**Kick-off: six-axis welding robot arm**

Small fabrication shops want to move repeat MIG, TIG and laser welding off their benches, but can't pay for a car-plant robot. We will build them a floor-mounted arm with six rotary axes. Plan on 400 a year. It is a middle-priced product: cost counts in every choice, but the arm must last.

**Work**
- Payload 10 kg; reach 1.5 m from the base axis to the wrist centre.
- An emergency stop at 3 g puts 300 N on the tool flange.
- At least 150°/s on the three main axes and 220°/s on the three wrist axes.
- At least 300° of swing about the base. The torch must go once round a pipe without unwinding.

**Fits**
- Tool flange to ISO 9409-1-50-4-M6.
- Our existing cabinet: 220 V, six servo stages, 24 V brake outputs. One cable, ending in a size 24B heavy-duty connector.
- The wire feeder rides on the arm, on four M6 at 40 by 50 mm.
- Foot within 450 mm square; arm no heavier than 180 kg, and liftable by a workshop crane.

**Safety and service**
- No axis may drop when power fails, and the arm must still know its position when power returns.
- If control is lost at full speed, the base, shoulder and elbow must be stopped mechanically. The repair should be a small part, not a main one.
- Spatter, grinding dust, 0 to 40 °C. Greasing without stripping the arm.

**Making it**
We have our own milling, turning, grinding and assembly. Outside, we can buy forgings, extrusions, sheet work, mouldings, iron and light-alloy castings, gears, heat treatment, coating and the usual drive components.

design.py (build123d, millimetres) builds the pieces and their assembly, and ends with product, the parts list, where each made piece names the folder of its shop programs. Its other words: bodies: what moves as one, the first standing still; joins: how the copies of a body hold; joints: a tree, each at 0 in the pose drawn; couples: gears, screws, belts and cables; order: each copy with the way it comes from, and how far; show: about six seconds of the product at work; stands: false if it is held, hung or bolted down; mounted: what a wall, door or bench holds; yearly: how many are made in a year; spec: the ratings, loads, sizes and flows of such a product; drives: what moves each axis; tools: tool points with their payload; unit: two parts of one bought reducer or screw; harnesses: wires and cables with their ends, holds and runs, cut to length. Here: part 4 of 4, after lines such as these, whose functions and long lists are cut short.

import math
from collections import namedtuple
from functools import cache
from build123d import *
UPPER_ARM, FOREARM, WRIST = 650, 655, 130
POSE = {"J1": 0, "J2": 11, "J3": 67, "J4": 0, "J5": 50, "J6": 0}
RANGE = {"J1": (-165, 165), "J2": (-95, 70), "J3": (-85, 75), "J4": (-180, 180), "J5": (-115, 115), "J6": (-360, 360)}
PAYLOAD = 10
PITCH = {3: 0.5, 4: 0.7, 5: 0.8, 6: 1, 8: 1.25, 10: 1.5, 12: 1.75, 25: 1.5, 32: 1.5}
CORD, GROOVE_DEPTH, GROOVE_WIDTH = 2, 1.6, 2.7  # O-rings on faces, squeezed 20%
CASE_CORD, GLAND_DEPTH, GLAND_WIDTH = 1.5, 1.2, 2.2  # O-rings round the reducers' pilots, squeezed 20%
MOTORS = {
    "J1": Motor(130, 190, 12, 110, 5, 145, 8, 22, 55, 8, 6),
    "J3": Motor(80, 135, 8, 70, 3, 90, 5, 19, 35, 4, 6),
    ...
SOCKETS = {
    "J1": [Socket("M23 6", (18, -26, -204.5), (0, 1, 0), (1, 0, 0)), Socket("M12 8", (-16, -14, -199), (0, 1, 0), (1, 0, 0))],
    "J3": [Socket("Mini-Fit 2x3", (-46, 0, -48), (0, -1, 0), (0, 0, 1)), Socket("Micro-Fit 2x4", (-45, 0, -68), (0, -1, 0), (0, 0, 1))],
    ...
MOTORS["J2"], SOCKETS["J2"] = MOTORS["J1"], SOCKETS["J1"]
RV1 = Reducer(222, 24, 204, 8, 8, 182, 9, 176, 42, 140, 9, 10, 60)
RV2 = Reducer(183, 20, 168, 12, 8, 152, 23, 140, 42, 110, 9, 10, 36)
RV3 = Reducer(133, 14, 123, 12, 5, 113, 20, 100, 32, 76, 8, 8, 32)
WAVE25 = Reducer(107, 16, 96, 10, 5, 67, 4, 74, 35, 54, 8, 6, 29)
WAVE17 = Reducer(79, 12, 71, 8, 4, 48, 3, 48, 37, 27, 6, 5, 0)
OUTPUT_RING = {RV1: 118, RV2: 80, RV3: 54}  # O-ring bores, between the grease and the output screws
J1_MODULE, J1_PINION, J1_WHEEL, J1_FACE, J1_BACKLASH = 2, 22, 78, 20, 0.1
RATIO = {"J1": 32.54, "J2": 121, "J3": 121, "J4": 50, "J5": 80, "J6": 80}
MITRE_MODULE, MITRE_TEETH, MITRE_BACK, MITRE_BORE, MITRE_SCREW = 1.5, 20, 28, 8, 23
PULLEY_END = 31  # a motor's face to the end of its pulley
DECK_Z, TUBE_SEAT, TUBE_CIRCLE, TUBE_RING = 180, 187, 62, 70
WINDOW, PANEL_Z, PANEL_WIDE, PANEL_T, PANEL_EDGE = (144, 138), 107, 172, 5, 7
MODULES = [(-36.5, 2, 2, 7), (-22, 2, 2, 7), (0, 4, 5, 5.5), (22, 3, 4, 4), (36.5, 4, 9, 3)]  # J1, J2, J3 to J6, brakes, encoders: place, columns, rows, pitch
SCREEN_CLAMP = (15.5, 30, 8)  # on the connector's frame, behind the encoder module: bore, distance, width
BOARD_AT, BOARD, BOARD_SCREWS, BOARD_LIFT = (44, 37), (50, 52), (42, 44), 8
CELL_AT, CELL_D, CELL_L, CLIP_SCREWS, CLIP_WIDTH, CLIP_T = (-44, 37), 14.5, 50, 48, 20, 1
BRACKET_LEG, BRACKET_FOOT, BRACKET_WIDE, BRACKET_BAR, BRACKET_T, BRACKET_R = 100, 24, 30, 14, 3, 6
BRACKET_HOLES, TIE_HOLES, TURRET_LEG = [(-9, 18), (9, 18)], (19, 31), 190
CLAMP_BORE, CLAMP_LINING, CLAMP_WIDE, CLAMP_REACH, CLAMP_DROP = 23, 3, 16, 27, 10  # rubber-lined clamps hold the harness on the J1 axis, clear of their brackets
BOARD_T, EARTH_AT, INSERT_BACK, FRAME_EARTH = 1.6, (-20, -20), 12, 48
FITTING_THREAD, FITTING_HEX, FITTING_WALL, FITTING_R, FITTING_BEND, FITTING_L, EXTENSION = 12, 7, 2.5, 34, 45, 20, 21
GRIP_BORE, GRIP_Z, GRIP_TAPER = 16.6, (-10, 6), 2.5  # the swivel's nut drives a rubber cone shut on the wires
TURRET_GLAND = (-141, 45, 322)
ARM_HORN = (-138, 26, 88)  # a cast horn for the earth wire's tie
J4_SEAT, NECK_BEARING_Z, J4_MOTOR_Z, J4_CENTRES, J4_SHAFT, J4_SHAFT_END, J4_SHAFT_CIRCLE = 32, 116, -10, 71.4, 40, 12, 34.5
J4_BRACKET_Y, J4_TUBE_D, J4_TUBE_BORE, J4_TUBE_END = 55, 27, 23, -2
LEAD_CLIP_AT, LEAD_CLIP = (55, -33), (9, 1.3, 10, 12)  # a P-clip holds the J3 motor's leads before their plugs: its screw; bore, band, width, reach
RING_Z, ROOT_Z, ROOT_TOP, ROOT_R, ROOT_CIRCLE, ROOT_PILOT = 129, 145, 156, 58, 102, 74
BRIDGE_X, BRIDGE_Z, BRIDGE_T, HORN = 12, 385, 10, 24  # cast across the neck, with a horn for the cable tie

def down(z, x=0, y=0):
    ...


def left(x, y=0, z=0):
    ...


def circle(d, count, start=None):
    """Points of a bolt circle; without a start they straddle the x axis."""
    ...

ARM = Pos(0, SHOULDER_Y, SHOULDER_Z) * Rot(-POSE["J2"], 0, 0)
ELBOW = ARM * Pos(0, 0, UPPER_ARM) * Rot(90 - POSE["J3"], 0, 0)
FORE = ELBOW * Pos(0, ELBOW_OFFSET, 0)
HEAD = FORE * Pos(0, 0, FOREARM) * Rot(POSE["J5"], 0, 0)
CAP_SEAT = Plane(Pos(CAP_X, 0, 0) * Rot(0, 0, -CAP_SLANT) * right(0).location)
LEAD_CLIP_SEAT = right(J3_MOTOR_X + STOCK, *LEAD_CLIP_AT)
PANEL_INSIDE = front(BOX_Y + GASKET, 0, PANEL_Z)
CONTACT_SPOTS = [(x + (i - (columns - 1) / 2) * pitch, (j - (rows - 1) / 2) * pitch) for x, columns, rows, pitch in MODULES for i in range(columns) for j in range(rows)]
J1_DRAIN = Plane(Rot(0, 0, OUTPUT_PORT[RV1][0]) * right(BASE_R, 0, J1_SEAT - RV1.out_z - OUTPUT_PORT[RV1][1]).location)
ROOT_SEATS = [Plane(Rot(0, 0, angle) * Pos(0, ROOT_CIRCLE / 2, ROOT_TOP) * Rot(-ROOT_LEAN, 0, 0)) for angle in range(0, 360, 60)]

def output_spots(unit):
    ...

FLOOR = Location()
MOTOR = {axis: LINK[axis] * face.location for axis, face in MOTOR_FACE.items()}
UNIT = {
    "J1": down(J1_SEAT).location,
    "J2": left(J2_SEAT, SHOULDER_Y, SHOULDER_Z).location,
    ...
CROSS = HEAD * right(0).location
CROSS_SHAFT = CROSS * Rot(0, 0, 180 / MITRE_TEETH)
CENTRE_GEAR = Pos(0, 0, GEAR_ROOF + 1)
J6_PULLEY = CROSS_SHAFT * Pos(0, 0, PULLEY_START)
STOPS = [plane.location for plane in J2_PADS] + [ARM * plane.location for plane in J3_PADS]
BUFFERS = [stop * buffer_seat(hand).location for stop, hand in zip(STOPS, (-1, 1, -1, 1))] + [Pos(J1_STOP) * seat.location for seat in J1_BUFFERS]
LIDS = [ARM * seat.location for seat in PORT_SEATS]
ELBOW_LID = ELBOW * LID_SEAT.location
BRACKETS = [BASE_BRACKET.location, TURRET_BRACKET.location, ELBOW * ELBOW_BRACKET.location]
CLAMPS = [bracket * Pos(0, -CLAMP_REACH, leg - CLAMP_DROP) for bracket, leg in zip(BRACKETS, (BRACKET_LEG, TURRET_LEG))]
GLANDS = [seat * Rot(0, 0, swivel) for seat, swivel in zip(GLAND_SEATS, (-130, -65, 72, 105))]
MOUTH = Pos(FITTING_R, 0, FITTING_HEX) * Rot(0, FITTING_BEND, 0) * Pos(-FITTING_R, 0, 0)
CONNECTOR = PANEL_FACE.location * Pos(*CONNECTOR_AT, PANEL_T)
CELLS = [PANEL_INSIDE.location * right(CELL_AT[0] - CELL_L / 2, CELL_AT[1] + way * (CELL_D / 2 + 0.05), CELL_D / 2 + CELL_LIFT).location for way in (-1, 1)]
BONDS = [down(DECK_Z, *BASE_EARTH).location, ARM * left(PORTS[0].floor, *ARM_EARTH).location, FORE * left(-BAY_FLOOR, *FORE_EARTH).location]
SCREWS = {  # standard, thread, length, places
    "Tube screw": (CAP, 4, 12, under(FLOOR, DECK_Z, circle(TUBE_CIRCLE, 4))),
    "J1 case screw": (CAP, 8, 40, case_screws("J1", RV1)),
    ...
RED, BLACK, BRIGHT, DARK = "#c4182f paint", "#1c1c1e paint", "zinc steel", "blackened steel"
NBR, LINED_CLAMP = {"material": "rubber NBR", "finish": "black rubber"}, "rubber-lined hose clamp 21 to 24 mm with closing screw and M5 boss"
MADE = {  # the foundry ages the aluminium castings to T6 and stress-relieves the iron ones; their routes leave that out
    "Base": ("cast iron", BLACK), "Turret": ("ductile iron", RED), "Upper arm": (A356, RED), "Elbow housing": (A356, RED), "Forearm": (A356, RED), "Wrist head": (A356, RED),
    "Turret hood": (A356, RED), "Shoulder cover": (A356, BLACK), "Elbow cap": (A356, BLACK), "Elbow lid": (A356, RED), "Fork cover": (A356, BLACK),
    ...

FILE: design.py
SERVO = {  # watts, rated N m, rated amps, grams
    "J1": (1800, 5.7, 9, 7800), "J2": (1800, 5.7, 9, 7800), "J3": (750, 2.4, 4.2, 2900), "J4": (400, 1.27, 2.5, 1600), "J5": (200, 0.64, 1.5, 1150), "J6": (100, 0.32, 1.1, 620),
}
GEARING = {  # catalogue name, sizes, and the grams of case, output and input
    "J1": ("hollow cycloidal reducer 50C with centre gear", RV1, (2700, 10200, 2300)),
    "J2": ("cycloidal reducer 60N, 121:1", RV2, (2400, 6500, 250)),
    "J3": ("cycloidal reducer 25N, 121:1", RV3, (1000, 2800, 130)),
    "J4": ("hollow strain wave reducer size 25, 50:1, sealed", WAVE25, (700, 430, 310)),
    "J5": ("strain wave reducer size 17, 80:1, sealed, keyed input shaft", WAVE17, (400, 220, 110)),
    "J6": ("strain wave reducer size 17, 80:1, sealed, long input shaft with a 10 k5 journal", WAVE17, (400, 220, 120)),
}
O_RINGS = {  # bore, cord
    **{f"J{k}": (bore, CORD) for k, bore in enumerate(OUTPUT_RING.values(), 1)}, **{f"J{k} case": (unit.pilot, CASE_CORD) for k, unit in enumerate(OUTPUT_RING, 1)},
    "Motor": (MOTORS["J1"].pilot + 2, CORD), "J3 motor": (MOTORS["J3"].pilot + 2, CORD), "Tube": (TUBE_RING, CORD),
}


def point(place, *local):
    return [round(v, 3) for v in (place * Pos(*local)).position]


def way(place, *local):
    return [round(v, 6) for v in (place * Pos(*(local or (0, 0, 1)))).position - place.position]


def thread(d, start, end, male=False):
    return {"male": male, "d": d, "pitch": PITCH[d], "from": list(start), "to": list(end)}


def gear_parts(axis):
    """The names of a reducer's case, output and input."""
    parts = {"J1": ("reducer carrier", "centre gear"), "J2": ("reducer carrier", "input gear"), "J3": ("reducer carrier", "input gear")}.get(axis, ("flexspline", "wave generator"))
    return [f"{axis} {part}" for part in ("reducer case", *parts)]


def drive_pieces(axis):
    m, (watts, torque, amps, grams), (name, unit, masses) = MOTORS[axis], SERVO[axis], GEARING[axis]
    seals = ", shaft seal and grooved flange" if m.square > 60 else ""
    motor = f"AC servo motor {m.square} frame, 220 V {watts} W, {torque} N m, {amps} A, 24 V brake, absolute encoder{seals} ({axis})"
    hollow_end, solid_end = J4_SHAFT_END - J4_SEAT, WAVE17.flange - PULLEY_END + 0.5
    threads = ([], [thread(unit.out_screw, (*at, unit.out_z), (*at, unit.out_z - 2.2 * unit.out_screw)) for at in output_spots(unit)],
               {"J4": [thread(3, (*at, hollow_end), (*at, hollow_end + 9)) for at in circle(J4_SHAFT_CIRCLE, 6)], "J5": [thread(4, (0, 0, solid_end), (0, 0, solid_end + 9))]}.get(axis, []))
    return {
        f"{axis} motor": {"bought": motor, "material": "steel", "finish": BLACK, "grams": round(0.88 * grams)},
        f"{axis} rotor": {"bought": motor, "material": "steel", "finish": "steel", "grams": round(0.12 * grams), "threads": [thread(m.end_screw, (0, 0, m.shaft_l), (0, 0, m.shaft_l - 3.5 * m.end_screw))]},
        **{part: {"bought": name, "material": "steel", "finish": finish, "grams": mass, "threads": tapped}
           for part, finish, mass, tapped in zip(gear_parts(axis), (DARK, "steel", "steel"), masses, threads)},
    }


def copies(*names):
    """Every copy of the named screws, the one copy of another piece; (name, numbers...) picks copies."""
    out = []
    for name in names:
        name, *numbers = name if isinstance(name, tuple) else (name, *range(1, len(SCREWS[name][-1]) + 1 if name in SCREWS else 2))
        out += [name if name[0] == "@" else f"{name}-{k}" for k in numbers]
    return out


def put(source, travel, *names):
    return {"put": copies(*names), "from": source, "travel": travel}


def group(name, first, *steps):
    return {"group": name, "steps": [{"put": copies(*first)}, *steps]}


def in_turn(source, travel, *names):
    return [put(source, travel, name) for name in names]


def geared_motor(axis, *parts):
    return group(f"{axis} drive", [f"{axis} motor", f"{axis} rotor"], *in_turn(way(MOTOR[axis]), 90, *parts))


def belted_motor(axis, *parts):
    return group(f"{axis} drive", [f"{axis} motor", f"{axis} rotor"], put(way(MOTOR[axis]), 40, f"{axis} plate"), put(way(MOTOR[axis], 0, 0, -1), 130, f"{axis} motor screw"),
                 *in_turn(way(MOTOR[axis]), 40, *parts))


def hinge(name, parent, child, place, axis=(0, 0, 1)):
    joint = {"name": name, "type": "hinge", "on": parent, "moves": child, "at": point(place, 0, 0, 0), "axis": way(place, *axis)}
    return joint | ({"range": [end - POSE[name] for end in RANGE[name]]} if name in RANGE else {})


def plugs(*numbers):
    return [put(way(SCREWS["Grease plug"][-1][k - 1]), 20, ("Grease plug", k)) for k in numbers]


def buffered(name, stop, *numbers):
    return group(name, [stop], *[put(way(BUFFERS[k - 1]), 20, ("Stop buffer", k)) for k in numbers])


def stops(screw_name, pair):
    steps = []
    for n, block in enumerate(("Stop block", "Back stop block")):
        k = 2 * pair - 1 + n
        steps += [buffered(f"stop {k}", (block, pair), k), *in_turn(way(STOPS[k - 1]), 40, f"@stop {k}", (screw_name, 2 * n + 1, 2 * n + 2))]
    return steps


ABOVE, BELOW, LEFT, RIGHT, BEHIND, BEFORE = [0, 0, 1], [0, 0, -1], [-1, 0, 0], [1, 0, 0], [0, 1, 0], [0, -1, 0]
FITTED = [(joint, k) for joint in ("Shoulder", "Elbow") for k in (1, 2)]
OUTWARD, INWARD = way(FORE), way(FORE, 0, 0, -1)
ORDER = [
    {"put": ["Base-1"]},
    buffered("J1 post", "J1 stop", 5, 6),
    group("lined tube", ["J1 tube"], put(BELOW, 90, ("J1 liner", 1))),
    *in_turn(ABOVE, 170, "Tube O-ring", "@lined tube", "J1 O-ring"),
    put(BEHIND, 60, "@J1 post"),
    put(ABOVE, 40, "J1 stop screw"),
    *[group(f"clamp {k}", [bracket], put(way(CLAMPS[k - 1], 0, -1, 0), 20, ("Harness clamp", k), ("Clamp lining", k)), put(way(CLAMPS[k - 1], 0, 1, 0), 20, ("Clamp screw", k)))
      for k, bracket in enumerate(("Cable bracket", "Turret bracket"), 1)],
    *in_turn(BELOW, 60, "Tube screw", ("Earth washer", 1), ("Bond screw", 1), "@clamp 1", ("Bracket screw", 1, 2)),
    group("centre gear", ["J1 centre gear"], *[put(source, 40, ("Centre bearing outer", k), ("Centre bearing inner", k)) for k, source in ((1, ABOVE), (2, BELOW))]),
    group("turret", ["Turret"], put(BELOW, 120, "Tube seal"), put(BELOW, 110, "@centre gear"), put(BELOW, 70, "J1 case O-ring"),
          put(BELOW, 110, *gear_parts("J1")[:2]), put(BELOW, 70, "J1 case screw")),
    put(ABOVE, 150, "@turret"),
    put(BELOW, 60, "J1 output screw"),
    *in_turn(ABOVE, 260, ("J1 liner", 2), "@clamp 2", ("Bracket screw", 3, 4)),
    geared_motor("J1", ("Motor O-ring", 1), "J1 pinion", "Pinion washer", "Pinion screw"),
    *in_turn(ABOVE, 220, "@J1 drive", "J1 motor screw"),
    put(LEFT, 70, "J2 case O-ring"),
    put(LEFT, 70, *gear_parts("J2")[:2]),
    put(LEFT, 60, "J2 case screw"),
    geared_motor("J2", ("Motor O-ring", 2), "J2 input gear", ("Input gear screw", 1)),
    *in_turn(RIGHT, 240, "@J2 drive", "J2 motor screw"),
    group("arm", ["Upper arm"], put(RIGHT, 30, "J2 O-ring", "J3 O-ring"), *in_turn(LEFT, 130, ("Earth washer", 2), ("Bond screw", 2))),
    *in_turn(LEFT, 160, "@arm", "J2 load ring", "J2 output screw"),
    *stops("Stop screw", 1),
    geared_motor("J3", "J3 motor O-ring", "J3 input gear", ("Input gear screw", 2)),
    belted_motor("J4", ("Motor pulley", 1), "J4 belt", ("Pulley flange", 1), ("Pulley screw", 1)),
    group("J4 hub", ["J4 ring"], put(INWARD, 80, "Neck bearing outer", "Neck bearing inner"), put(OUTWARD, 20, "Root dowel")),
    group("elbow", ["Elbow housing"], put(LEFT, 50, "J3 case O-ring"), put(LEFT, 60, *gear_parts("J3")[:2]), put(LEFT, 50, "J3 case screw"),
          *in_turn(RIGHT, 230, "@J3 drive", "J3 motor screw"),
          put(INWARD, 240, *gear_parts("J4")), put(INWARD, 240, "J4 case screw"), *in_turn(OUTWARD, 150, "J4 tube", "@J4 hub", "J4 output screw"),
          *in_turn(INWARD, 240, "Hollow pulley", "J4 pulley screw", "@J4 drive", ("J4 plate washer", 1, 2, 3, 4), "J4 plate screw", ("Cable bracket", 2), ("Bracket screw", 5, 6))),
    put(RIGHT, 60, "@elbow"),
    *in_turn(LEFT, 130, "J3 load ring", "J3 output screw"),
    *stops("J3 stop screw", 2),
    group("trunnion", ["Trunnion"], put(LEFT, 20, ("Shaft bearing outer", 1), ("Shaft bearing inner", 1)), put(LEFT, 30, "Cheek bearing outer", "Cheek bearing inner"),
          put(LEFT, 60, "Cross shaft"), put(RIGHT, 50, "Bearing spacer"), put(RIGHT, 30, ("Shaft bearing outer", 2), ("Shaft bearing inner", 2)), put(RIGHT, 30, "Pulley shim"),
          put(LEFT, 60, ("Mitre gear", 1)), put(way(CROSS_SHAFT, 1, 0, 0), 20, ("Mitre set screw", 1), "Key")),
    group("J6 unit", gear_parts("J6"), put(way(HEAD, 0, 0, -1), 40, "Mitre bearing outer", "Mitre bearing inner"), put(way(HEAD, 0, 0, -1), 30, ("Mitre gear", 2)),
          put(RIGHT, 20, ("Mitre set screw", 2))),
    group("wrist", ["Forearm"], *in_turn(LEFT, 40, ("Earth washer", 3), ("Bond screw", 3)),
          put(OUTWARD, 120, "Wrist head"), put(LEFT, 60, *gear_parts("J5")), put(LEFT, 40, "J5 case screw"),
          *in_turn(RIGHT, 120, "J5 load ring", "J5 output screw", "@trunnion", "Trunnion screw", "Bearing retainer", "Retainer screw"),
          *in_turn(way(HEAD), 60, "@J6 unit", "J6 case screw", "Tool flange", "J6 output screw"), *plugs(6)),
    put(OUTWARD, 40, "@wrist"),
    *[step for k, seat in enumerate(ROOT_SEATS, 1) for step in in_turn(way(FORE * seat.location), 60, ("Root washer", k), ("Root screw", k))],
    *in_turn(BEHIND, 30, "Panel gasket", ("Cover limiter", *range(1, 9))),
    {"put": ["Lead clip-1"], "path": [way(ELBOW, 20, 0, 14), [140, 0, 0]]},
    put(RIGHT, 160, "Lead clip screw"),
    put(LEFT, 30, "Gland extension"),
    *[put(way(place), 30, (f"{joint} fitting", k), (f"{joint} grip", k)) for place, (joint, k) in zip(GLANDS, FITTED)],
    belted_motor("J5", ("Motor pulley", 2)),
    *in_turn(LEFT, 130, "@J5 drive", ("Plate washer", 1, 2, 3, 4), "J5 plate screw", ("Wrist pulley", 1), "J5 belt", ("Pulley flange", 2, 4), ("Pulley screw", 2, 3)),
    belted_motor("J6", "J6 motor pulley"),
    *in_turn(RIGHT, 130, "@J6 drive", ("Plate washer", 5, 6, 7, 8), "J6 plate screw", ("Wrist pulley", 2), "J6 belt", ("Pulley flange", 3, 5), ("Pulley screw", 4), "J6 pulley screw"),
    group("panel", ["Connector plate"], *in_turn(BEHIND, 50, "Base connector", "Connector screw"),
          *in_turn(BEFORE, 30, ("Earth washer", 4), "Earth screw")),
    *in_turn(BEHIND, 120, "@panel", ("Panel screw", 1, 2, 3, 4)),
    group("hatch", ["Battery plate"], *in_turn(BEFORE, 30, ("Board spacer", 1, 2, 3, 4), "Battery board", "Board screw", "Cell pad", ("Cell", 1), ("Cell", 2), "Cell clip", "Clip screw")),
    *in_turn(BEHIND, 60, "@hatch", ("Panel screw", 5, 6, 7, 8)),
    put(BEFORE, 20, "J1 grease plug"),
    put(way(J1_DRAIN.location), 20, "J1 drain plug"),
    *plugs(1, 2, 3, 4, 5),
    *in_turn(ABOVE, 170, "Turret hood", "Hood screw"),
    *in_turn(RIGHT, 100, "Shoulder cover", "Shoulder cover screw"),
    *in_turn(way(LIDS[0]), 40, "Shoulder lid", ("Arm lid screw", 1, 2, 3, 4)),
    *in_turn(way(LIDS[1]), 40, "Arm top lid", ("Arm lid screw", 5, 6, 7, 8)),
    *in_turn(way(ELBOW * CAP_SEAT.location), 40, "Elbow cap", "Cap screw"),
    *in_turn(way(ELBOW_LID), 40, "Elbow gasket", ("Cover limiter", *range(9, 15)), "Elbow lid", "Elbow lid screw"),
    *in_turn(LEFT, 30, ("Fork gasket", 1), ("Gasket limiter", *range(1, 9)), ("Fork cover", 1), ("Fork cover screw", *range(1, 9))),
    *in_turn(RIGHT, 30, ("Fork gasket", 2), ("Gasket limiter", *range(9, 17)), ("Fork cover", 2), ("Fork cover screw", *range(9, 17))),
]


# ================================================================ wiring
# Rails, all from the cabinet through the base connector, whose modules keep power, brakes and encoders apart:
#   U, V, W, PE: that axis's servo stage, 220 V; 9 A at J1 and J2, 4.2 A at J3, 2.5 A at J4, 1.5 A at J5, 1.1 A at J6, three times that for seconds.
#   Their contacts bear those peaks: 40 A for J1 and J2, 16 A for the others.
#   BRAKE+, BRAKE-: that axis's brake relay, 24 V, 0.9 A at J1 and J2, 0.4 A at the others. The stop button on the cabinet drops the stages and these relays.
#   5V, 0V, DATA+, DATA-: that stage's encoder input, 5 V 0.15 A, by a screened cable of three twisted pairs. SCREEN, its drain wire, has a contact in the motor and wrist plugs.
#   In the base the six cables leave the motor wires and run whole to their own module; their screens end on the connector's screen clamp.
#   The cabinet's breaker and the stages' current limits protect these rails.
# PE also runs to studs on the connector plate, the base, the upper arm and the forearm; turret and elbow are bonded by the earthed motors on their bare seats.
# BAT+, GND, the third pair: two cells through the battery board's diodes and fuse, 3.6 V and under 1 mA, keep the encoders' turn counts.
#   Each core shares its 0.37 mm2 crimp contact with the wire from the board.
# Along J1 and J4 the wires lie greased in acetal tubes, at J1 in a slack braid, so each twists by itself, by 400 degrees a metre at most. They are clamped at both sides of J1, J2 and J3.
PHASE_WIRE = {"J1": 14, "J2": 14, "J3": 18, "J4": 20, "J5": 20, "J6": 20}  # AWG
M23_PINS = (1, 2, 6, 3, 4, 5)  # U, V, W, PE, BRAKE+, BRAKE-: place 3 of an M23 5 + PE insert is its leading earth contact, bonded to the shell
CONTACTS = {str(k): point(CONNECTOR, x, y, -INSERT_BACK - PANEL_T) for k, (x, y) in enumerate([*CONTACT_SPOTS, (-FRAME_EARTH, 0), (FRAME_EARTH, 0)], 1)}
SIGNAL_FACE = CONNECTOR * down(-INSERT_BACK - PANEL_T, MODULES[-1][0]).location
SIGNALS = {**{str(k): CONTACTS[str(40 + k)] for k in range(1, 37)}, **{str(37 + k): point(SIGNAL_FACE, 1.6 * k - 4, 14 * (-1) ** k, 0) for k in range(len(RANGE))}}
CORES = [("5V", "red", 0.15), ("0V", "black", 0.15), ("DATA+", "white", 0.02), ("DATA-", "green", 0.02), ("SCREEN", "grey", 0), ("BAT+", "violet", 0.001), ("GND", "blue", 0.001)]
ENTRIES = ("turret", "lower arm", "upper arm", "elbow")
WRIST_AXES = ("J5", "J6")
WRIST_PLUGS = {"power": ("Micro-Fit 2x8", (52, 134, -72)), "encoder": ("Micro-Fit 2x7", (58, 162, -72))}  # behind the elbow lid: they part for a new J4 belt, or to take the forearm off


def motor_ends(axis):
    """J3's power plug has the 13 A contacts of its series."""
    return {f"{axis} {use}": {"on": f"{axis} motor-1", "by": socket.plug, "at": point(MOTOR[axis], *socket.at), "out": way(MOTOR[axis], *socket.out), "row": way(MOTOR[axis], *socket.row),
                              "fitted_in_place": True, "keyed": "axis label"} | ({"amps": 13} if (axis, use) == ("J3", "power") else {}) for use, socket in zip(("power", "encoder"), SOCKETS[axis])}


def wrist_ends(other, out):
    return {f"wrist {use}": {"by": plug, "mates": f"{other}.wrist {use}", "body": "elbow", "at": point(ELBOW, *at), "out": out, "row": way(ELBOW, 0, 1, 0),
                             "fitted_in_place": other == "Wrist"} for use, (plug, at) in WRIST_PLUGS.items()}


def terminals(axis, where):
    """For an axis's phase, brake and encoder wires: the end, and the pin before their first."""
    k = list(RANGE).index(axis)
    return {"base": (("base", 4 * k), ("base", 28 + 2 * k), ("signals", 6 * k)),
            "elbow": (("wrist power", 6 * (k % 2)), ("wrist power", 6 * (k % 2) + 4), ("wrist encoder", len(CORES) * (k % 2))),
            "motor": ((f"{axis} power", 0), (f"{axis} power", 4), (f"{axis} encoder", 0))}[where]


def net_name(axis, net):
    return net if net in ("PE", "BAT+", "GND") else f"{axis} {net}"


def contact(axis, end, pin):
    round_plug = end == f"{axis} power" and SOCKETS[axis][0].plug == "M23 6"
    return f"{end}.{M23_PINS[pin - 1] if round_plug else pin}"


def motor_wires(axis, *span):
    size, amps, coil = f"AWG{PHASE_WIRE[axis]} flex", SERVO[axis][2], 0.9 if axis in ("J1", "J2") else 0.4
    phases = [("U", f"{size} red", amps), ("V", f"{size} white", amps), ("W", f"{size} black", amps), ("PE", f"{size} green-yellow", 0)]
    brake = [("BRAKE+", "AWG24 flex orange", coil), ("BRAKE-", "AWG24 flex grey", coil)]
    return [[net_name(axis, net), *(contact(axis, end, first + pin) for end, first in ends), wire, load]
            for leads, ends in zip((phases, brake), zip(*(terminals(axis, where) for where in span))) for pin, (net, wire, load) in enumerate(leads, 1)]


def core_pins(axis, where):
    """The end of an encoder cable, and the pin of each core. At the base the screen takes no contact."""
    end, first = terminals(axis, where)[2]
    nets = [net for net, *_ in CORES if (net, where) != ("SCREEN", "base")]
    return end, {"SCREEN": str(37 + list(RANGE).index(axis))} | {net: str(first + pin) for pin, net in enumerate(nets, 1)}


def encoder_cable(axis, *span):
    (start, first), (end, last) = (core_pins(axis, where) for where in span)
    return {"kind": "6x0.14 screened robot cable", "d": 5, "from": start, "to": end, "cores": [[net_name(axis, net), first[net], last[net], colour, amps] for net, colour, amps in CORES]}


def backup_wires(axis):
    (end, pins), k = core_pins(axis, "base"), list(RANGE).index(axis)
    return [[net, f"{end}.{pins[net]}", f"backup.{2 * k + n}", f"AWG26 flex {colour}", amps] for n, (net, colour, amps) in enumerate(CORES[-2:], 1)]


def tied(y, height, along):
    return {"tie": "Cable bracket-2", "at": point(BRACKETS[2], 0, y, height), "along": along}


def gripped(k, name):
    """A fitting holds the conduit in its mouth, and the wires in its rubber cone."""
    joint, n = FITTED[k]
    return {f"{name} gland": {"by": f"{joint} fitting-{n}", "at": point(GLANDS[k] * MOUTH, 0, 0, 12), "along": way(GLANDS[k] * MOUTH)},
            f"{name} grip": {"by": f"{joint} grip-{n}", "at": point(GLANDS[k], 0, 0, sum(GRIP_Z) / 2), "along": way(GLANDS[k])}}


def fork(place, at, along):
    return {"at": point(place, *at), "along": way(place, *along)}


def led(place, *spots):
    return [point(place, *at) for at in spots]


ARM_SPANS = [(axis, "base", "elbow" if axis in WRIST_AXES else "motor") for axis in RANGE]
HARNESSES = [{
    "name": "Arm",
    "after": "Elbow fitting-2",
    "ends": {
        "base": {"on": "Base connector-1", "by": "ferrule", "at": point(CONNECTOR, 0, 0, -INSERT_BACK - PANEL_T), "out": BEFORE, "row": LEFT, "pins": CONTACTS, "after": "Connector screw-1"},
        "signals": {"on": "Base connector-1", "by": "ferrule", "at": point(SIGNAL_FACE, 0, 0, 0), "out": BEFORE, "row": LEFT, "pins": SIGNALS, "after": "Connector screw-1"},
        "backup": {"board": "Battery board-1", "ref": "J3", "fitted_in_place": True},
        **{name: end for axis in RANGE if axis not in WRIST_AXES for name, end in motor_ends(axis).items()},
        **wrist_ends("Wrist", OUTWARD),
        "base stud": {"on": "Bond screw-1", "by": "ring M4", "at": point(BONDS[0], 0, 0, 0), "out": RIGHT, "row": BELOW},
        "arm stud": {"on": "Bond screw-2", "by": "ring M4", "at": point(BONDS[1], 0, 0, 0), "out": way(ARM), "row": LEFT},
    },
    "holds": {
        **{name: {"by": f"Clamp lining-{k}", "at": point(CLAMPS[k - 1], 0, 0, 0), "along": ABOVE} for k, name in enumerate(("base clamp", "turret clamp"), 1)},
        "screen clamp": {"by": "Base connector-1", "at": point(SIGNAL_FACE, 0, 0, SCREEN_CLAMP[1]), "along": BEFORE, "after": "Connector screw-1"},
        **{name: hold for k, entry in enumerate(ENTRIES) for name, hold in gripped(k, entry).items()},
        "plug tie": tied(BRACKET_T + 6.5, sum(TIE_HOLES) / 2, RIGHT), "J4 tie": tied(BRACKET_T + 4.5, BRACKET_LEG - 38, OUTWARD),
        "J3 clip": {"by": "Lead clip-1", "at": point(ELBOW * LEAD_CLIP_SEAT.location, 0, -LEAD_CLIP[3], LEAD_CLIP[0] / 2 + LEAD_CLIP[1]), "along": way(ELBOW, 0, -1, 0)},
        "earth tie": {"tie": "Upper arm-1", "at": point(ARM * left(*ARM_HORN).location, 6.2, 0, HORN - 2), "along": RIGHT},
        "earth fork": fork(FLOOR, (12, 70, 42), (0, 1, 0)),
        "J2 fork": fork(FLOOR, (95, -108, 385), (1, 0, 0)),
    },

    "runs": [
        ["base", 115, "earth fork", 100, "base clamp"],
        ["signals", 25, "screen clamp"],
        {"via": ["screen clamp", 205, [-34, 85, 42], [-12, 20, 40], "base clamp"], "cover": "ties"},
        {"via": ["backup", 230, [48, 120, 138], [25, 95, 95], [-25, 105, 68], "screen clamp"], "cover": "braid"},  # long enough to turn the hatch over
        ["earth fork", 185, [20, 35, 70], [42, 45, 150], "base stud"],
        ["lower arm grip", 120, point(ARM, -192, 30, 105), "earth tie", 120, "arm stud"],
        {"via": ["base clamp", 417, "turret clamp"], "cover": "braid"},
        ["turret clamp", 105, [8, 20, 545], "J1 power"],
        ["turret clamp", 115, [-6, 22, 548], "J1 encoder"],
        {"via": ["turret clamp", 420, [38, 4, 548], [76, 8, 500], [70, 5, 425], [55, -36, 355], [45, -95, 370], "J2 fork"], "cover": "braid"},
        ["J2 fork", 150, [150, -110, 388], "J2 power"],
        ["J2 fork", 150, [150, -125, 385], "J2 encoder"],
        {"via": ["turret clamp", 380, [-34, 2, 550], [-68, 6, 505], [-66, 8, 425], [-78, 20, 365], list(TURRET_GLAND), "turret grip"], "cover": "braid"},
        *[{"via": [f"{entry} grip", 48, f"{entry} gland"], "cover": "braid"} for entry in ENTRIES],
        {"via": ["turret gland", 830, [-255, 95, 258], [-335, 185, 285], [-325, 195, 425], [-250, 80, 510], "lower arm gland"], "cover": "conduit 26"},
        {"via": ["lower arm grip", 505, *led(ARM, (-197, 15, 200), (-190, 10, 485)), "upper arm grip"], "cover": "braid"},
        {"via": ["upper arm gland", 630, *led(ARM, (-240, 175, 620), (-300, 195, 710), (-270, 160, 788), (-185, 145, 760)), "elbow gland"], "cover": "conduit 21"},
        {"via": ["elbow grip", 105, point(ELBOW, -50, 148, -34), "plug tie"], "cover": "braid"},
        *[["plug tie", length, f"wrist {use}"] for use, length in zip(WRIST_PLUGS, (70, 77))],
        {"via": ["elbow grip", 125, point(ELBOW, -35, 146, -45), "J4 tie"], "cover": "braid"},
        *[["J4 tie", length, f"J4 {use}"] for use, length in (("power", 75), ("encoder", 90))],
        {"via": ["elbow grip", 135, *led(ELBOW, (-56, 132, -42), (-38, 85, -45)), "J3 clip"], "cover": "braid"},
        *[["J3 clip", length, point(ELBOW, -16, 28, -58), f"J3 {use}"] for use, length in (("power", 100), ("encoder", 130))],
    ],
    "wires": [*(wire for span in ARM_SPANS for wire in motor_wires(*span)), *(wire for axis in RANGE for wire in backup_wires(axis)),
              ["PE", "base.25", "arm stud.1", "AWG18 flex green-yellow"], ["PE", "base.26", "wrist power.13", "AWG18 flex green-yellow"], ["PE", "base.77", "base stud.1", "AWG14 flex green-yellow"]],
    "cables": [encoder_cable(*span) for span in ARM_SPANS],
}, {
    "name": "Wrist",
    "after": "Elbow fitting-2",
    "ends": {**wrist_ends("Arm", INWARD), **motor_ends("J5"), **{name: end | {"after": "J6 plate screw-1"} for name, end in motor_ends("J6").items()},
             "forearm stud": {"on": "Bond screw-3", "by": "ring M4", "at": point(BONDS[2], 0, 0, 0), "out": way(FORE, 0, 0.6, -0.8), "row": LEFT}},
    "holds": {"elbow tie": tied(-6.5, BRACKET_LEG - 30, INWARD), "neck tie": {"tie": "Forearm-1", "at": point(FORE, 0, 0, BRIDGE_Z - HORN / 2), "along": OUTWARD}},
    "runs": [
        *[[f"wrist {use}", 102, point(ELBOW, x / 2, y, -112), "elbow tie"] for use, (_, (x, y, _)) in WRIST_PLUGS.items()],
        ["elbow tie", 462, *[point(FORE, 0, 0, z) for z in (J4_TUBE_END, ROOT_Z)], "neck tie"],
        ["neck tie", 120, *led(FORE, (-10, -18, 410), (-35, -29, 440)), "forearm stud"],
        *[["neck tie", length, *led(FORE, (-8, 18, 410), (-40, 29, z), (x, y, 452)), f"J6 {use}"] for use, x, y, z, length in (("power", -76, 20, 456, 175), ("encoder", -82, 8, 444, 190))],
        *[{"via": ["neck tie", length, *led(FORE, (x / 2, 30, 423), (x, 40, 463)), f"J5 {use}"], "cover": "braid"} for use, x, length in (("power", 6, 155), ("encoder", 24, 165))],
    ],
    "wires": [*(wire for axis in WRIST_AXES for wire in motor_wires(axis, "elbow", "motor")), ["PE", "wrist power.13", "forearm stud.1", "AWG18 flex green-yellow"]],
    "cables": [encoder_cable(axis, "elbow", "motor") for axis in WRIST_AXES],
}, {
    "name": "Earth bond",
    "after": "Earth screw-1",
    "ends": {"pin": {"on": "Base connector-1", "by": "ferrule", "at": CONTACTS["78"], "out": BEFORE},
             "stud": {"on": "Earth screw-1", "by": "ring M4", "at": point(PANEL_INSIDE.location, *EARTH_AT, 0), "out": LEFT, "row": BEFORE}},
    "runs": [["pin", 95, [-52, 153, 72], [-58, 173, 86], "stud"]],
    "wires": [["PE", "pin.1", "stud.1", "AWG14 flex green-yellow"]],
}, *[{
    "name": f"Cell {k} lead",
    "after": "Clip screw-1",
    "ends": {"cell": {"on": f"Cell-{k}", "by": "lead", "at": point(place, 0, 0, CELL_L), "out": RIGHT, "row": ABOVE}, "board": {"board": "Battery board-1", "ref": f"J{k}", "keyed": "either cell suits either socket"}},
    "runs": [["cell", 70, point(place, 0, 24, CELL_L + 22), "board"]],
    "wires": [[f"CELL{k}", "cell.1", "board.1", "AWG26 red", 0.001], ["GND", "cell.2", "board.2", "AWG26 black", 0.001]],
} for k, place in enumerate(CELLS, 1)]]

product = {
    "name": "Six-axis welding robot arm, 1.5 m, 10 kg",
    "yearly": 400,
    "pieces": {
        **{name: {"folder": name.lower().replace(" ", "_"), "material": material, "finish": finish} for name, (material, finish) in MADE.items()},
        **{name: piece for axis in RANGE for name, piece in drive_pieces(axis).items()},
        **{name: {"bought": f"{standard} M{d}x{length}", "finish": BRIGHT} for name, (standard, d, length, _) in SCREWS.items()},
        **{f"{name} bearing {ring}": {"bought": f"BEARING {size}", "material": "steel", "finish": "steel"}
           for name, size in (("Centre", "6812"), ("Neck", "6816"), ("Cheek", "6711"), ("Shaft", "6900"), ("Mitre", "6300")) for ring in ("outer", "inner")},  # those at J4 and the wrist are the 2RS kind
        **{f"{name} O-ring": {"bought": f"ORING {bore}x{cord}", "material": "rubber NBR", "finish": "black rubber"} for name, (bore, cord) in O_RINGS.items()},
        **{f"{axis} belt": {"bought": f"toothed belt HTD {length}-5M-9", "material": "rubber CR", "finish": "black rubber"} for axis, length in (("J4", 305), ("J5", 375), ("J6", 520))},
        "Tube seal": {"bought": "rotary shaft seal 46 x 62 x 8", "material": "rubber NBR", "finish": "black rubber"},
        "Pinion washer": {"bought": "shaft end washer 6.4 x 30 x 3", "material": "steel", "finish": DARK},
        "J4 plate washer": {"bought": "ISO7089 M5", "finish": BRIGHT},
        "Plate washer": {"bought": "ISO7089 M4", "finish": BRIGHT},
        "Gasket limiter": {"bought": "shim ring DIN 988 3 x 6 x 1", "material": "steel", "finish": "steel"},
        "Cover limiter": {"bought": "shim ring DIN 988 4 x 8 x 1", "material": "steel", "finish": "steel"},
        "Earth washer": {"bought": "serrated lock washer DIN 6798 A 4.3", "material": "steel", "finish": BRIGHT},
        "Root washer": {"bought": "hardened washer 5.3 x 12 x 3", "material": "steel", "finish": BRIGHT},
        "Root dowel": {"bought": "dowel pin ISO 8734 5 m6 x 12", "material": "steel", "finish": "steel"},
        "Pulley shim": {"bought": "inner ring shim 10 x 13 x 1", "material": "steel", "finish": "steel"},
        "Key": {"bought": "parallel key DIN 6885 A 3 x 3 x 10", "material": "steel", "finish": "steel"},
        "Mitre gear": {"bought": "hardened mitre gear, module 1.5, 20 teeth", "material": "steel", "finish": "steel", "threads": [thread(4, (11, 0, MITRE_SCREW), (MITRE_BORE / 2, 0, MITRE_SCREW))]},
        **{f"{name} {part}": {"bought": f"conduit fitting M{d} with strain relief for 13 to 18 mm, {FITTING_BEND} degree swivel bend", **look} for name, d in (("Shoulder", 32), ("Elbow", 25))
           for part, look in (("fitting", {"material": "PA6", "finish": "black plastic", "threads": [thread(d, (0, 0, 0), (0, 0, -FITTING_THREAD), True)]}), ("grip", NBR))},
        "Harness clamp": {"bought": LINED_CLAMP, "material": "steel", "finish": BRIGHT, "threads": [thread(5, (0, CLAMP_REACH, 0), (0, CLAMP_REACH - 10, 0))]},
        "Lead clip": {"bought": "nylon P-clip 9 mm for M4", "material": "PA6", "finish": "black plastic"},
        "Clamp lining": {"bought": LINED_CLAMP, **NBR},
        "Gland extension": {"bought": "gland extension M32", "material": "PA6", "finish": "light grey plastic",
                            "threads": [thread(32, (0, 0, 0), (0, 0, -FITTING_THREAD), True), thread(32, (0, 0, EXTENSION), (0, 0, FITTING_HEX - 1))]},
        "Base connector": {"bought": "heavy-duty bulkhead connector 24B with flange seal, screen clamp and crimp modules: 8 x 40 A 830 V, 20 x 16 A 500 V, 12 x 10 A 250 V, 36 signal contacts",
                           "material": "aluminium", "finish": "grey paint", "grams": 330},
        "Board spacer": {"bought": "hexagon spacer M3 x 8, male and female", "material": "brass", "finish": "brass", "threads": [thread(3, (0, 0, 0), (0, 0, -PANEL_T), True), thread(3, (0, 0, BOARD_LIFT), (0, 0, 2))]},
        "Cell clip": {"bought": "twin saddle clip 2 x 15, 20 wide", "material": "steel", "finish": BRIGHT},
        "Cell pad": {"bought": "self-adhesive EPDM foam pad 50 x 28 x 3", "material": "foam", "finish": "black rubber"},
        "Cell": {"bought": "primary cell ER14505 3.6 V 2.4 Ah with leads", "material": "steel", "finish": "blue plastic", "grams": 19},
    },
    "bodies": {
        "base": ["Base-1"],
        "turret": copies("Turret", "Turret hood", "Hood screw", "Shoulder cover", "Shoulder cover screw", "J1 reducer case", "J1 case screw", ("Centre bearing outer", 1), "Tube seal", "J1 motor",
                         "J1 motor screw", ("Motor O-ring", 1, 2), "J2 reducer case", "J2 case screw", "J2 motor", "J2 motor screw", "Stop screw",
                         ("Stop block", 1), ("Back stop block", 1), ("Stop buffer", 1, 2), ("Harness clamp", 2), ("Clamp lining", 2), ("Clamp screw", 2), ("Shoulder grip", 1),
                         "J1 case O-ring", "J2 case O-ring", "J1 grease plug", ("Grease plug", 1, 2), "Turret bracket", ("Bracket screw", 3, 4), "Gland extension", ("Shoulder fitting", 1)),
        "upper arm": copies("Upper arm", "Shoulder lid", "Arm top lid", "Arm lid screw", "J2 reducer carrier", "J2 O-ring", "J2 output screw", "J3 reducer carrier", "J3 O-ring",
                            "J3 output screw", ("Stop block", 2), ("Back stop block", 2), ("Stop buffer", 3, 4), "J3 stop screw", ("Grease plug", 3, 4),
                            ("Shoulder fitting", 2), ("Shoulder grip", 2), ("Elbow fitting", 1), ("Elbow grip", 1), ("Bond screw", 2), ("Earth washer", 2), "J2 load ring", "J3 load ring"),
        "elbow": copies("Elbow housing", "Elbow cap", "Cap screw", "Elbow lid", "Elbow lid screw", "J3 reducer case", "J3 case screw", "J3 motor", "J3 motor screw", "J3 motor O-ring",
                        "J4 reducer case", "J4 case screw", "J4 motor", "J4 motor screw", "J4 plate", "J4 plate screw", "J4 belt", ("Grease plug", 5), ("Cable bracket", 2), ("Elbow grip", 2),
                        "Lead clip", "Lead clip screw", ("Bracket screw", 5, 6), ("Elbow fitting", 2), "J3 case O-ring", ("J4 plate washer", 1, 2, 3, 4), "Neck bearing outer", "Elbow gasket", ("Cover limiter", *range(9, 15))),
        "forearm": copies("Forearm", "J4 flexspline", "J4 ring", "Neck bearing inner", "Root dowel", "J4 tube", "J4 output screw", "Root screw", ("Bond screw", 3), ("Earth washer", 3),
                          ("Root washer", *range(1, 7)), ("Fork gasket", 1, 2), ("Fork cover", 1, 2), "Fork cover screw",
                          "J5 reducer case", "J5 case screw", "Cheek bearing outer", "Bearing retainer", "Retainer screw", ("Plate washer", *range(1, 9)), ("Gasket limiter", *range(1, 17)),
                          *[f"{axis} {part}" for axis in ("J5", "J6") for part in ("motor", "motor screw", "plate", "plate screw", "belt")]),
        "head": copies("Wrist head", "J5 flexspline", "J5 load ring", "J5 output screw", "Trunnion", "Trunnion screw", "Cheek bearing inner", ("Shaft bearing outer", 1, 2), "J6 reducer case",
                       "J6 case screw", "Mitre bearing outer", ("Grease plug", 6)),
        "flange": copies("Tool flange", "J6 flexspline", "J6 output screw"),
        "J1 input": copies("J1 centre gear", ("Centre bearing inner", 1, 2)),
        "J1 rotor": copies("J1 rotor", "J1 pinion", "Pinion washer", "Pinion screw"),
        "J2 rotor": copies("J2 rotor", "J2 input gear", ("Input gear screw", 1)),
        "J3 rotor": copies("J3 rotor", "J3 input gear", ("Input gear screw", 2)),
        "J4 input": copies("J4 wave generator", "Hollow pulley", "J4 pulley screw"),
        "J4 rotor": copies("J4 rotor", ("Motor pulley", 1), ("Pulley flange", 1), ("Pulley screw", 1)),
        "J5 input": copies("J5 wave generator", ("Wrist pulley", 1), ("Pulley flange", 4), ("Pulley screw", 3)),
        "J5 rotor": copies("J5 rotor", ("Motor pulley", 2), ("Pulley flange", 2), ("Pulley screw", 2)),
        "J6 input": copies("J6 wave generator", "Mitre bearing inner", ("Mitre gear", 2), ("Mitre set screw", 2)),
        "cross shaft": copies("Cross shaft", "Bearing spacer", "Pulley shim", "Key", ("Mitre gear", 1), ("Mitre set screw", 1), ("Shaft bearing inner", 1, 2), ("Wrist pulley", 2), ("Pulley flange", 5), ("Pulley screw", 4)),
        "J6 rotor": copies("J6 rotor", "J6 motor pulley", ("Pulley flange", 3), "J6 pulley screw"),
    },
    "joins": [
        ["Tube seal-1", "Turret-1", "press"], *[[f"J1 liner-{k}", "J1 tube-1", "press"] for k in (1, 2)], ["Root dowel-1", "J4 ring-1", "press"], ["Mitre bearing inner-1", "J6 wave generator-1", "press"],
        *[[f"Stop buffer-{k}", stop, "press"] for k, stop in enumerate(("Stop block-1", "Back stop block-1", "Stop block-2", "Back stop block-2", "J1 stop-1", "J1 stop-1"), 1)],
        *[[f"Centre bearing inner-{k}", "J1 centre gear-1", "press"] for k in (1, 2)],
        ["Neck bearing inner-1", "J4 ring-1", "press"], ["Cheek bearing inner-1", "Trunnion-1", "press"],
        *[[f"Shaft bearing outer-{k}", "Trunnion-1", "press"] for k in (1, 2)],
        ["Cell pad-1", "Battery plate-1", "glue"],
        *[[f"Cell-{k}", "Cell clip-1", "clamp"] for k in (1, 2)],
    ],
    # The ranges are the controller's. J1, J2 and J3 meet their stops just beyond them; the wrist has none.
    "joints": [
        hinge("J1", "base", "turret", UNIT["J1"], (0, 0, -1)),
        hinge("J2", "turret", "upper arm", UNIT["J2"]),
        hinge("J3", "upper arm", "elbow", UNIT["J3"]),
        hinge("J4", "elbow", "forearm", UNIT["J4"]),
        hinge("J5", "forearm", "head", CROSS),
        hinge("J6", "head", "flange", UNIT["J6"]),
        hinge("J1 input", "turret", "J1 input", CENTRE_GEAR),
        hinge("J1 rotor", "turret", "J1 rotor", MOTOR["J1"], (0, 0, -1)),
        hinge("J2 rotor", "turret", "J2 rotor", MOTOR["J2"]),
        hinge("J3 rotor", "elbow", "J3 rotor", MOTOR["J3"]),
        hinge("J4 input", "elbow", "J4 input", UNIT["J4"]),
        hinge("J4 rotor", "elbow", "J4 rotor", MOTOR["J4"]),
        hinge("J5 input", "forearm", "J5 input", UNIT["J5"]),
        hinge("J5 rotor", "forearm", "J5 rotor", MOTOR["J5"], (0, 0, -1)),
        hinge("J6 input", "head", "J6 input", UNIT["J6"]),
        hinge("cross shaft", "head", "cross shaft", J6_PULLEY),
        hinge("J6 rotor", "forearm", "J6 rotor", MOTOR["J6"]),
    ],
    "couples": [
        *[{"follows": f"{axis} {body}", "drive": axis, "ratio": sense * RATIO[axis], "between": copies(*gear_parts(axis)[:0:-1]), "unit": True}
          for axis, body, sense in (("J1", "input", -1), ("J2", "rotor", 1), ("J3", "rotor", -1), ("J4", "input", -1), ("J5", "input", -1), ("J6", "input", -1))],
        {"follows": "J1 rotor", "drive": "J1 input", "ratio": -J1_WHEEL / J1_PINION, "between": ["J1 pinion-1", "J1 centre gear-1"]},
        {"follows": "J4 rotor", "drive": "J4 input", "between": ["Motor pulley-1", "Hollow pulley-1"], "belt": "J4 belt-1"},
        {"follows": "J5 rotor", "drive": "J5 input", "between": ["Motor pulley-2", "Wrist pulley-1"], "belt": "J5 belt-1"},
        {"follows": "cross shaft", "drive": "J6 input", "ratio": -1, "between": ["Mitre gear-1", "Mitre gear-2"]},
        {"follows": "J6 rotor", "drive": "cross shaft", "between": ["J6 motor pulley-1", "Wrist pulley-2"], "belt": "J6 belt-1"},  # it also turns by J5's angle
    ],
    # The lower of the reducer's rating and motor torque x ratio x efficiency (0.8 cycloidal, 0.63 to 0.7 strain wave).
    "drives": [{"joint": axis, "by": copies(f"{axis} motor", f"{axis} rotor"), "rated": rated, "peak": peak, "speed": speed, "brake": True} | ({"with": "J5"} if axis == "J6" else {})
               for axis, rated, peak, speed in (("J1", 490, 1225, 190), ("J2", 550, 1500, 173), ("J3", 230, 610, 223), ("J4", 51, 127, 250), ("J5", 29, 56, 270), ("J6", 16, 48, 336))],
    "tools": [{"on": "Tool flange-1", "at": point(HEAD, 0, 0, WRIST), "payload_kg": PAYLOAD}],
    "order": ORDER,
    "harnesses": HARNESSES,
    "show": [
        {"move": {"J1": -40, "J2": -45, "J3": -74, "J4": 25, "J5": -1, "J6": -60}, "seconds": 1.6},
        {"move": {"J1": 0, "J2": -25, "J3": -104, "J4": 0, "J5": -10, "J6": 0}, "seconds": 1.4, "steady": True},
        {"move": {"J1": 40, "J2": -45, "J3": -74, "J4": -25, "J5": -1, "J6": 60}, "seconds": 1.4, "steady": True},
        {"move": {"J1": 55, "J2": -15, "J3": -50, "J4": -90, "J5": -90, "J6": 180}, "seconds": 1},
        {"move": {axis: 0 for axis in RANGE}, "seconds": 1.2},
    ],
    "stands": False,
    "mounted": ["Base-1"],
    "spec": {"grams": 150000, "volts": 220, "mates": [["Tool flange-1", "PCD 50"]],
             "loads": [{"on": "Tool flange-1", "newtons": 30 * PAYLOAD, "way": BEFORE, "at": point(HEAD, 0, 0, WRIST)}]},  # the payload in an emergency stop at 3 g
}
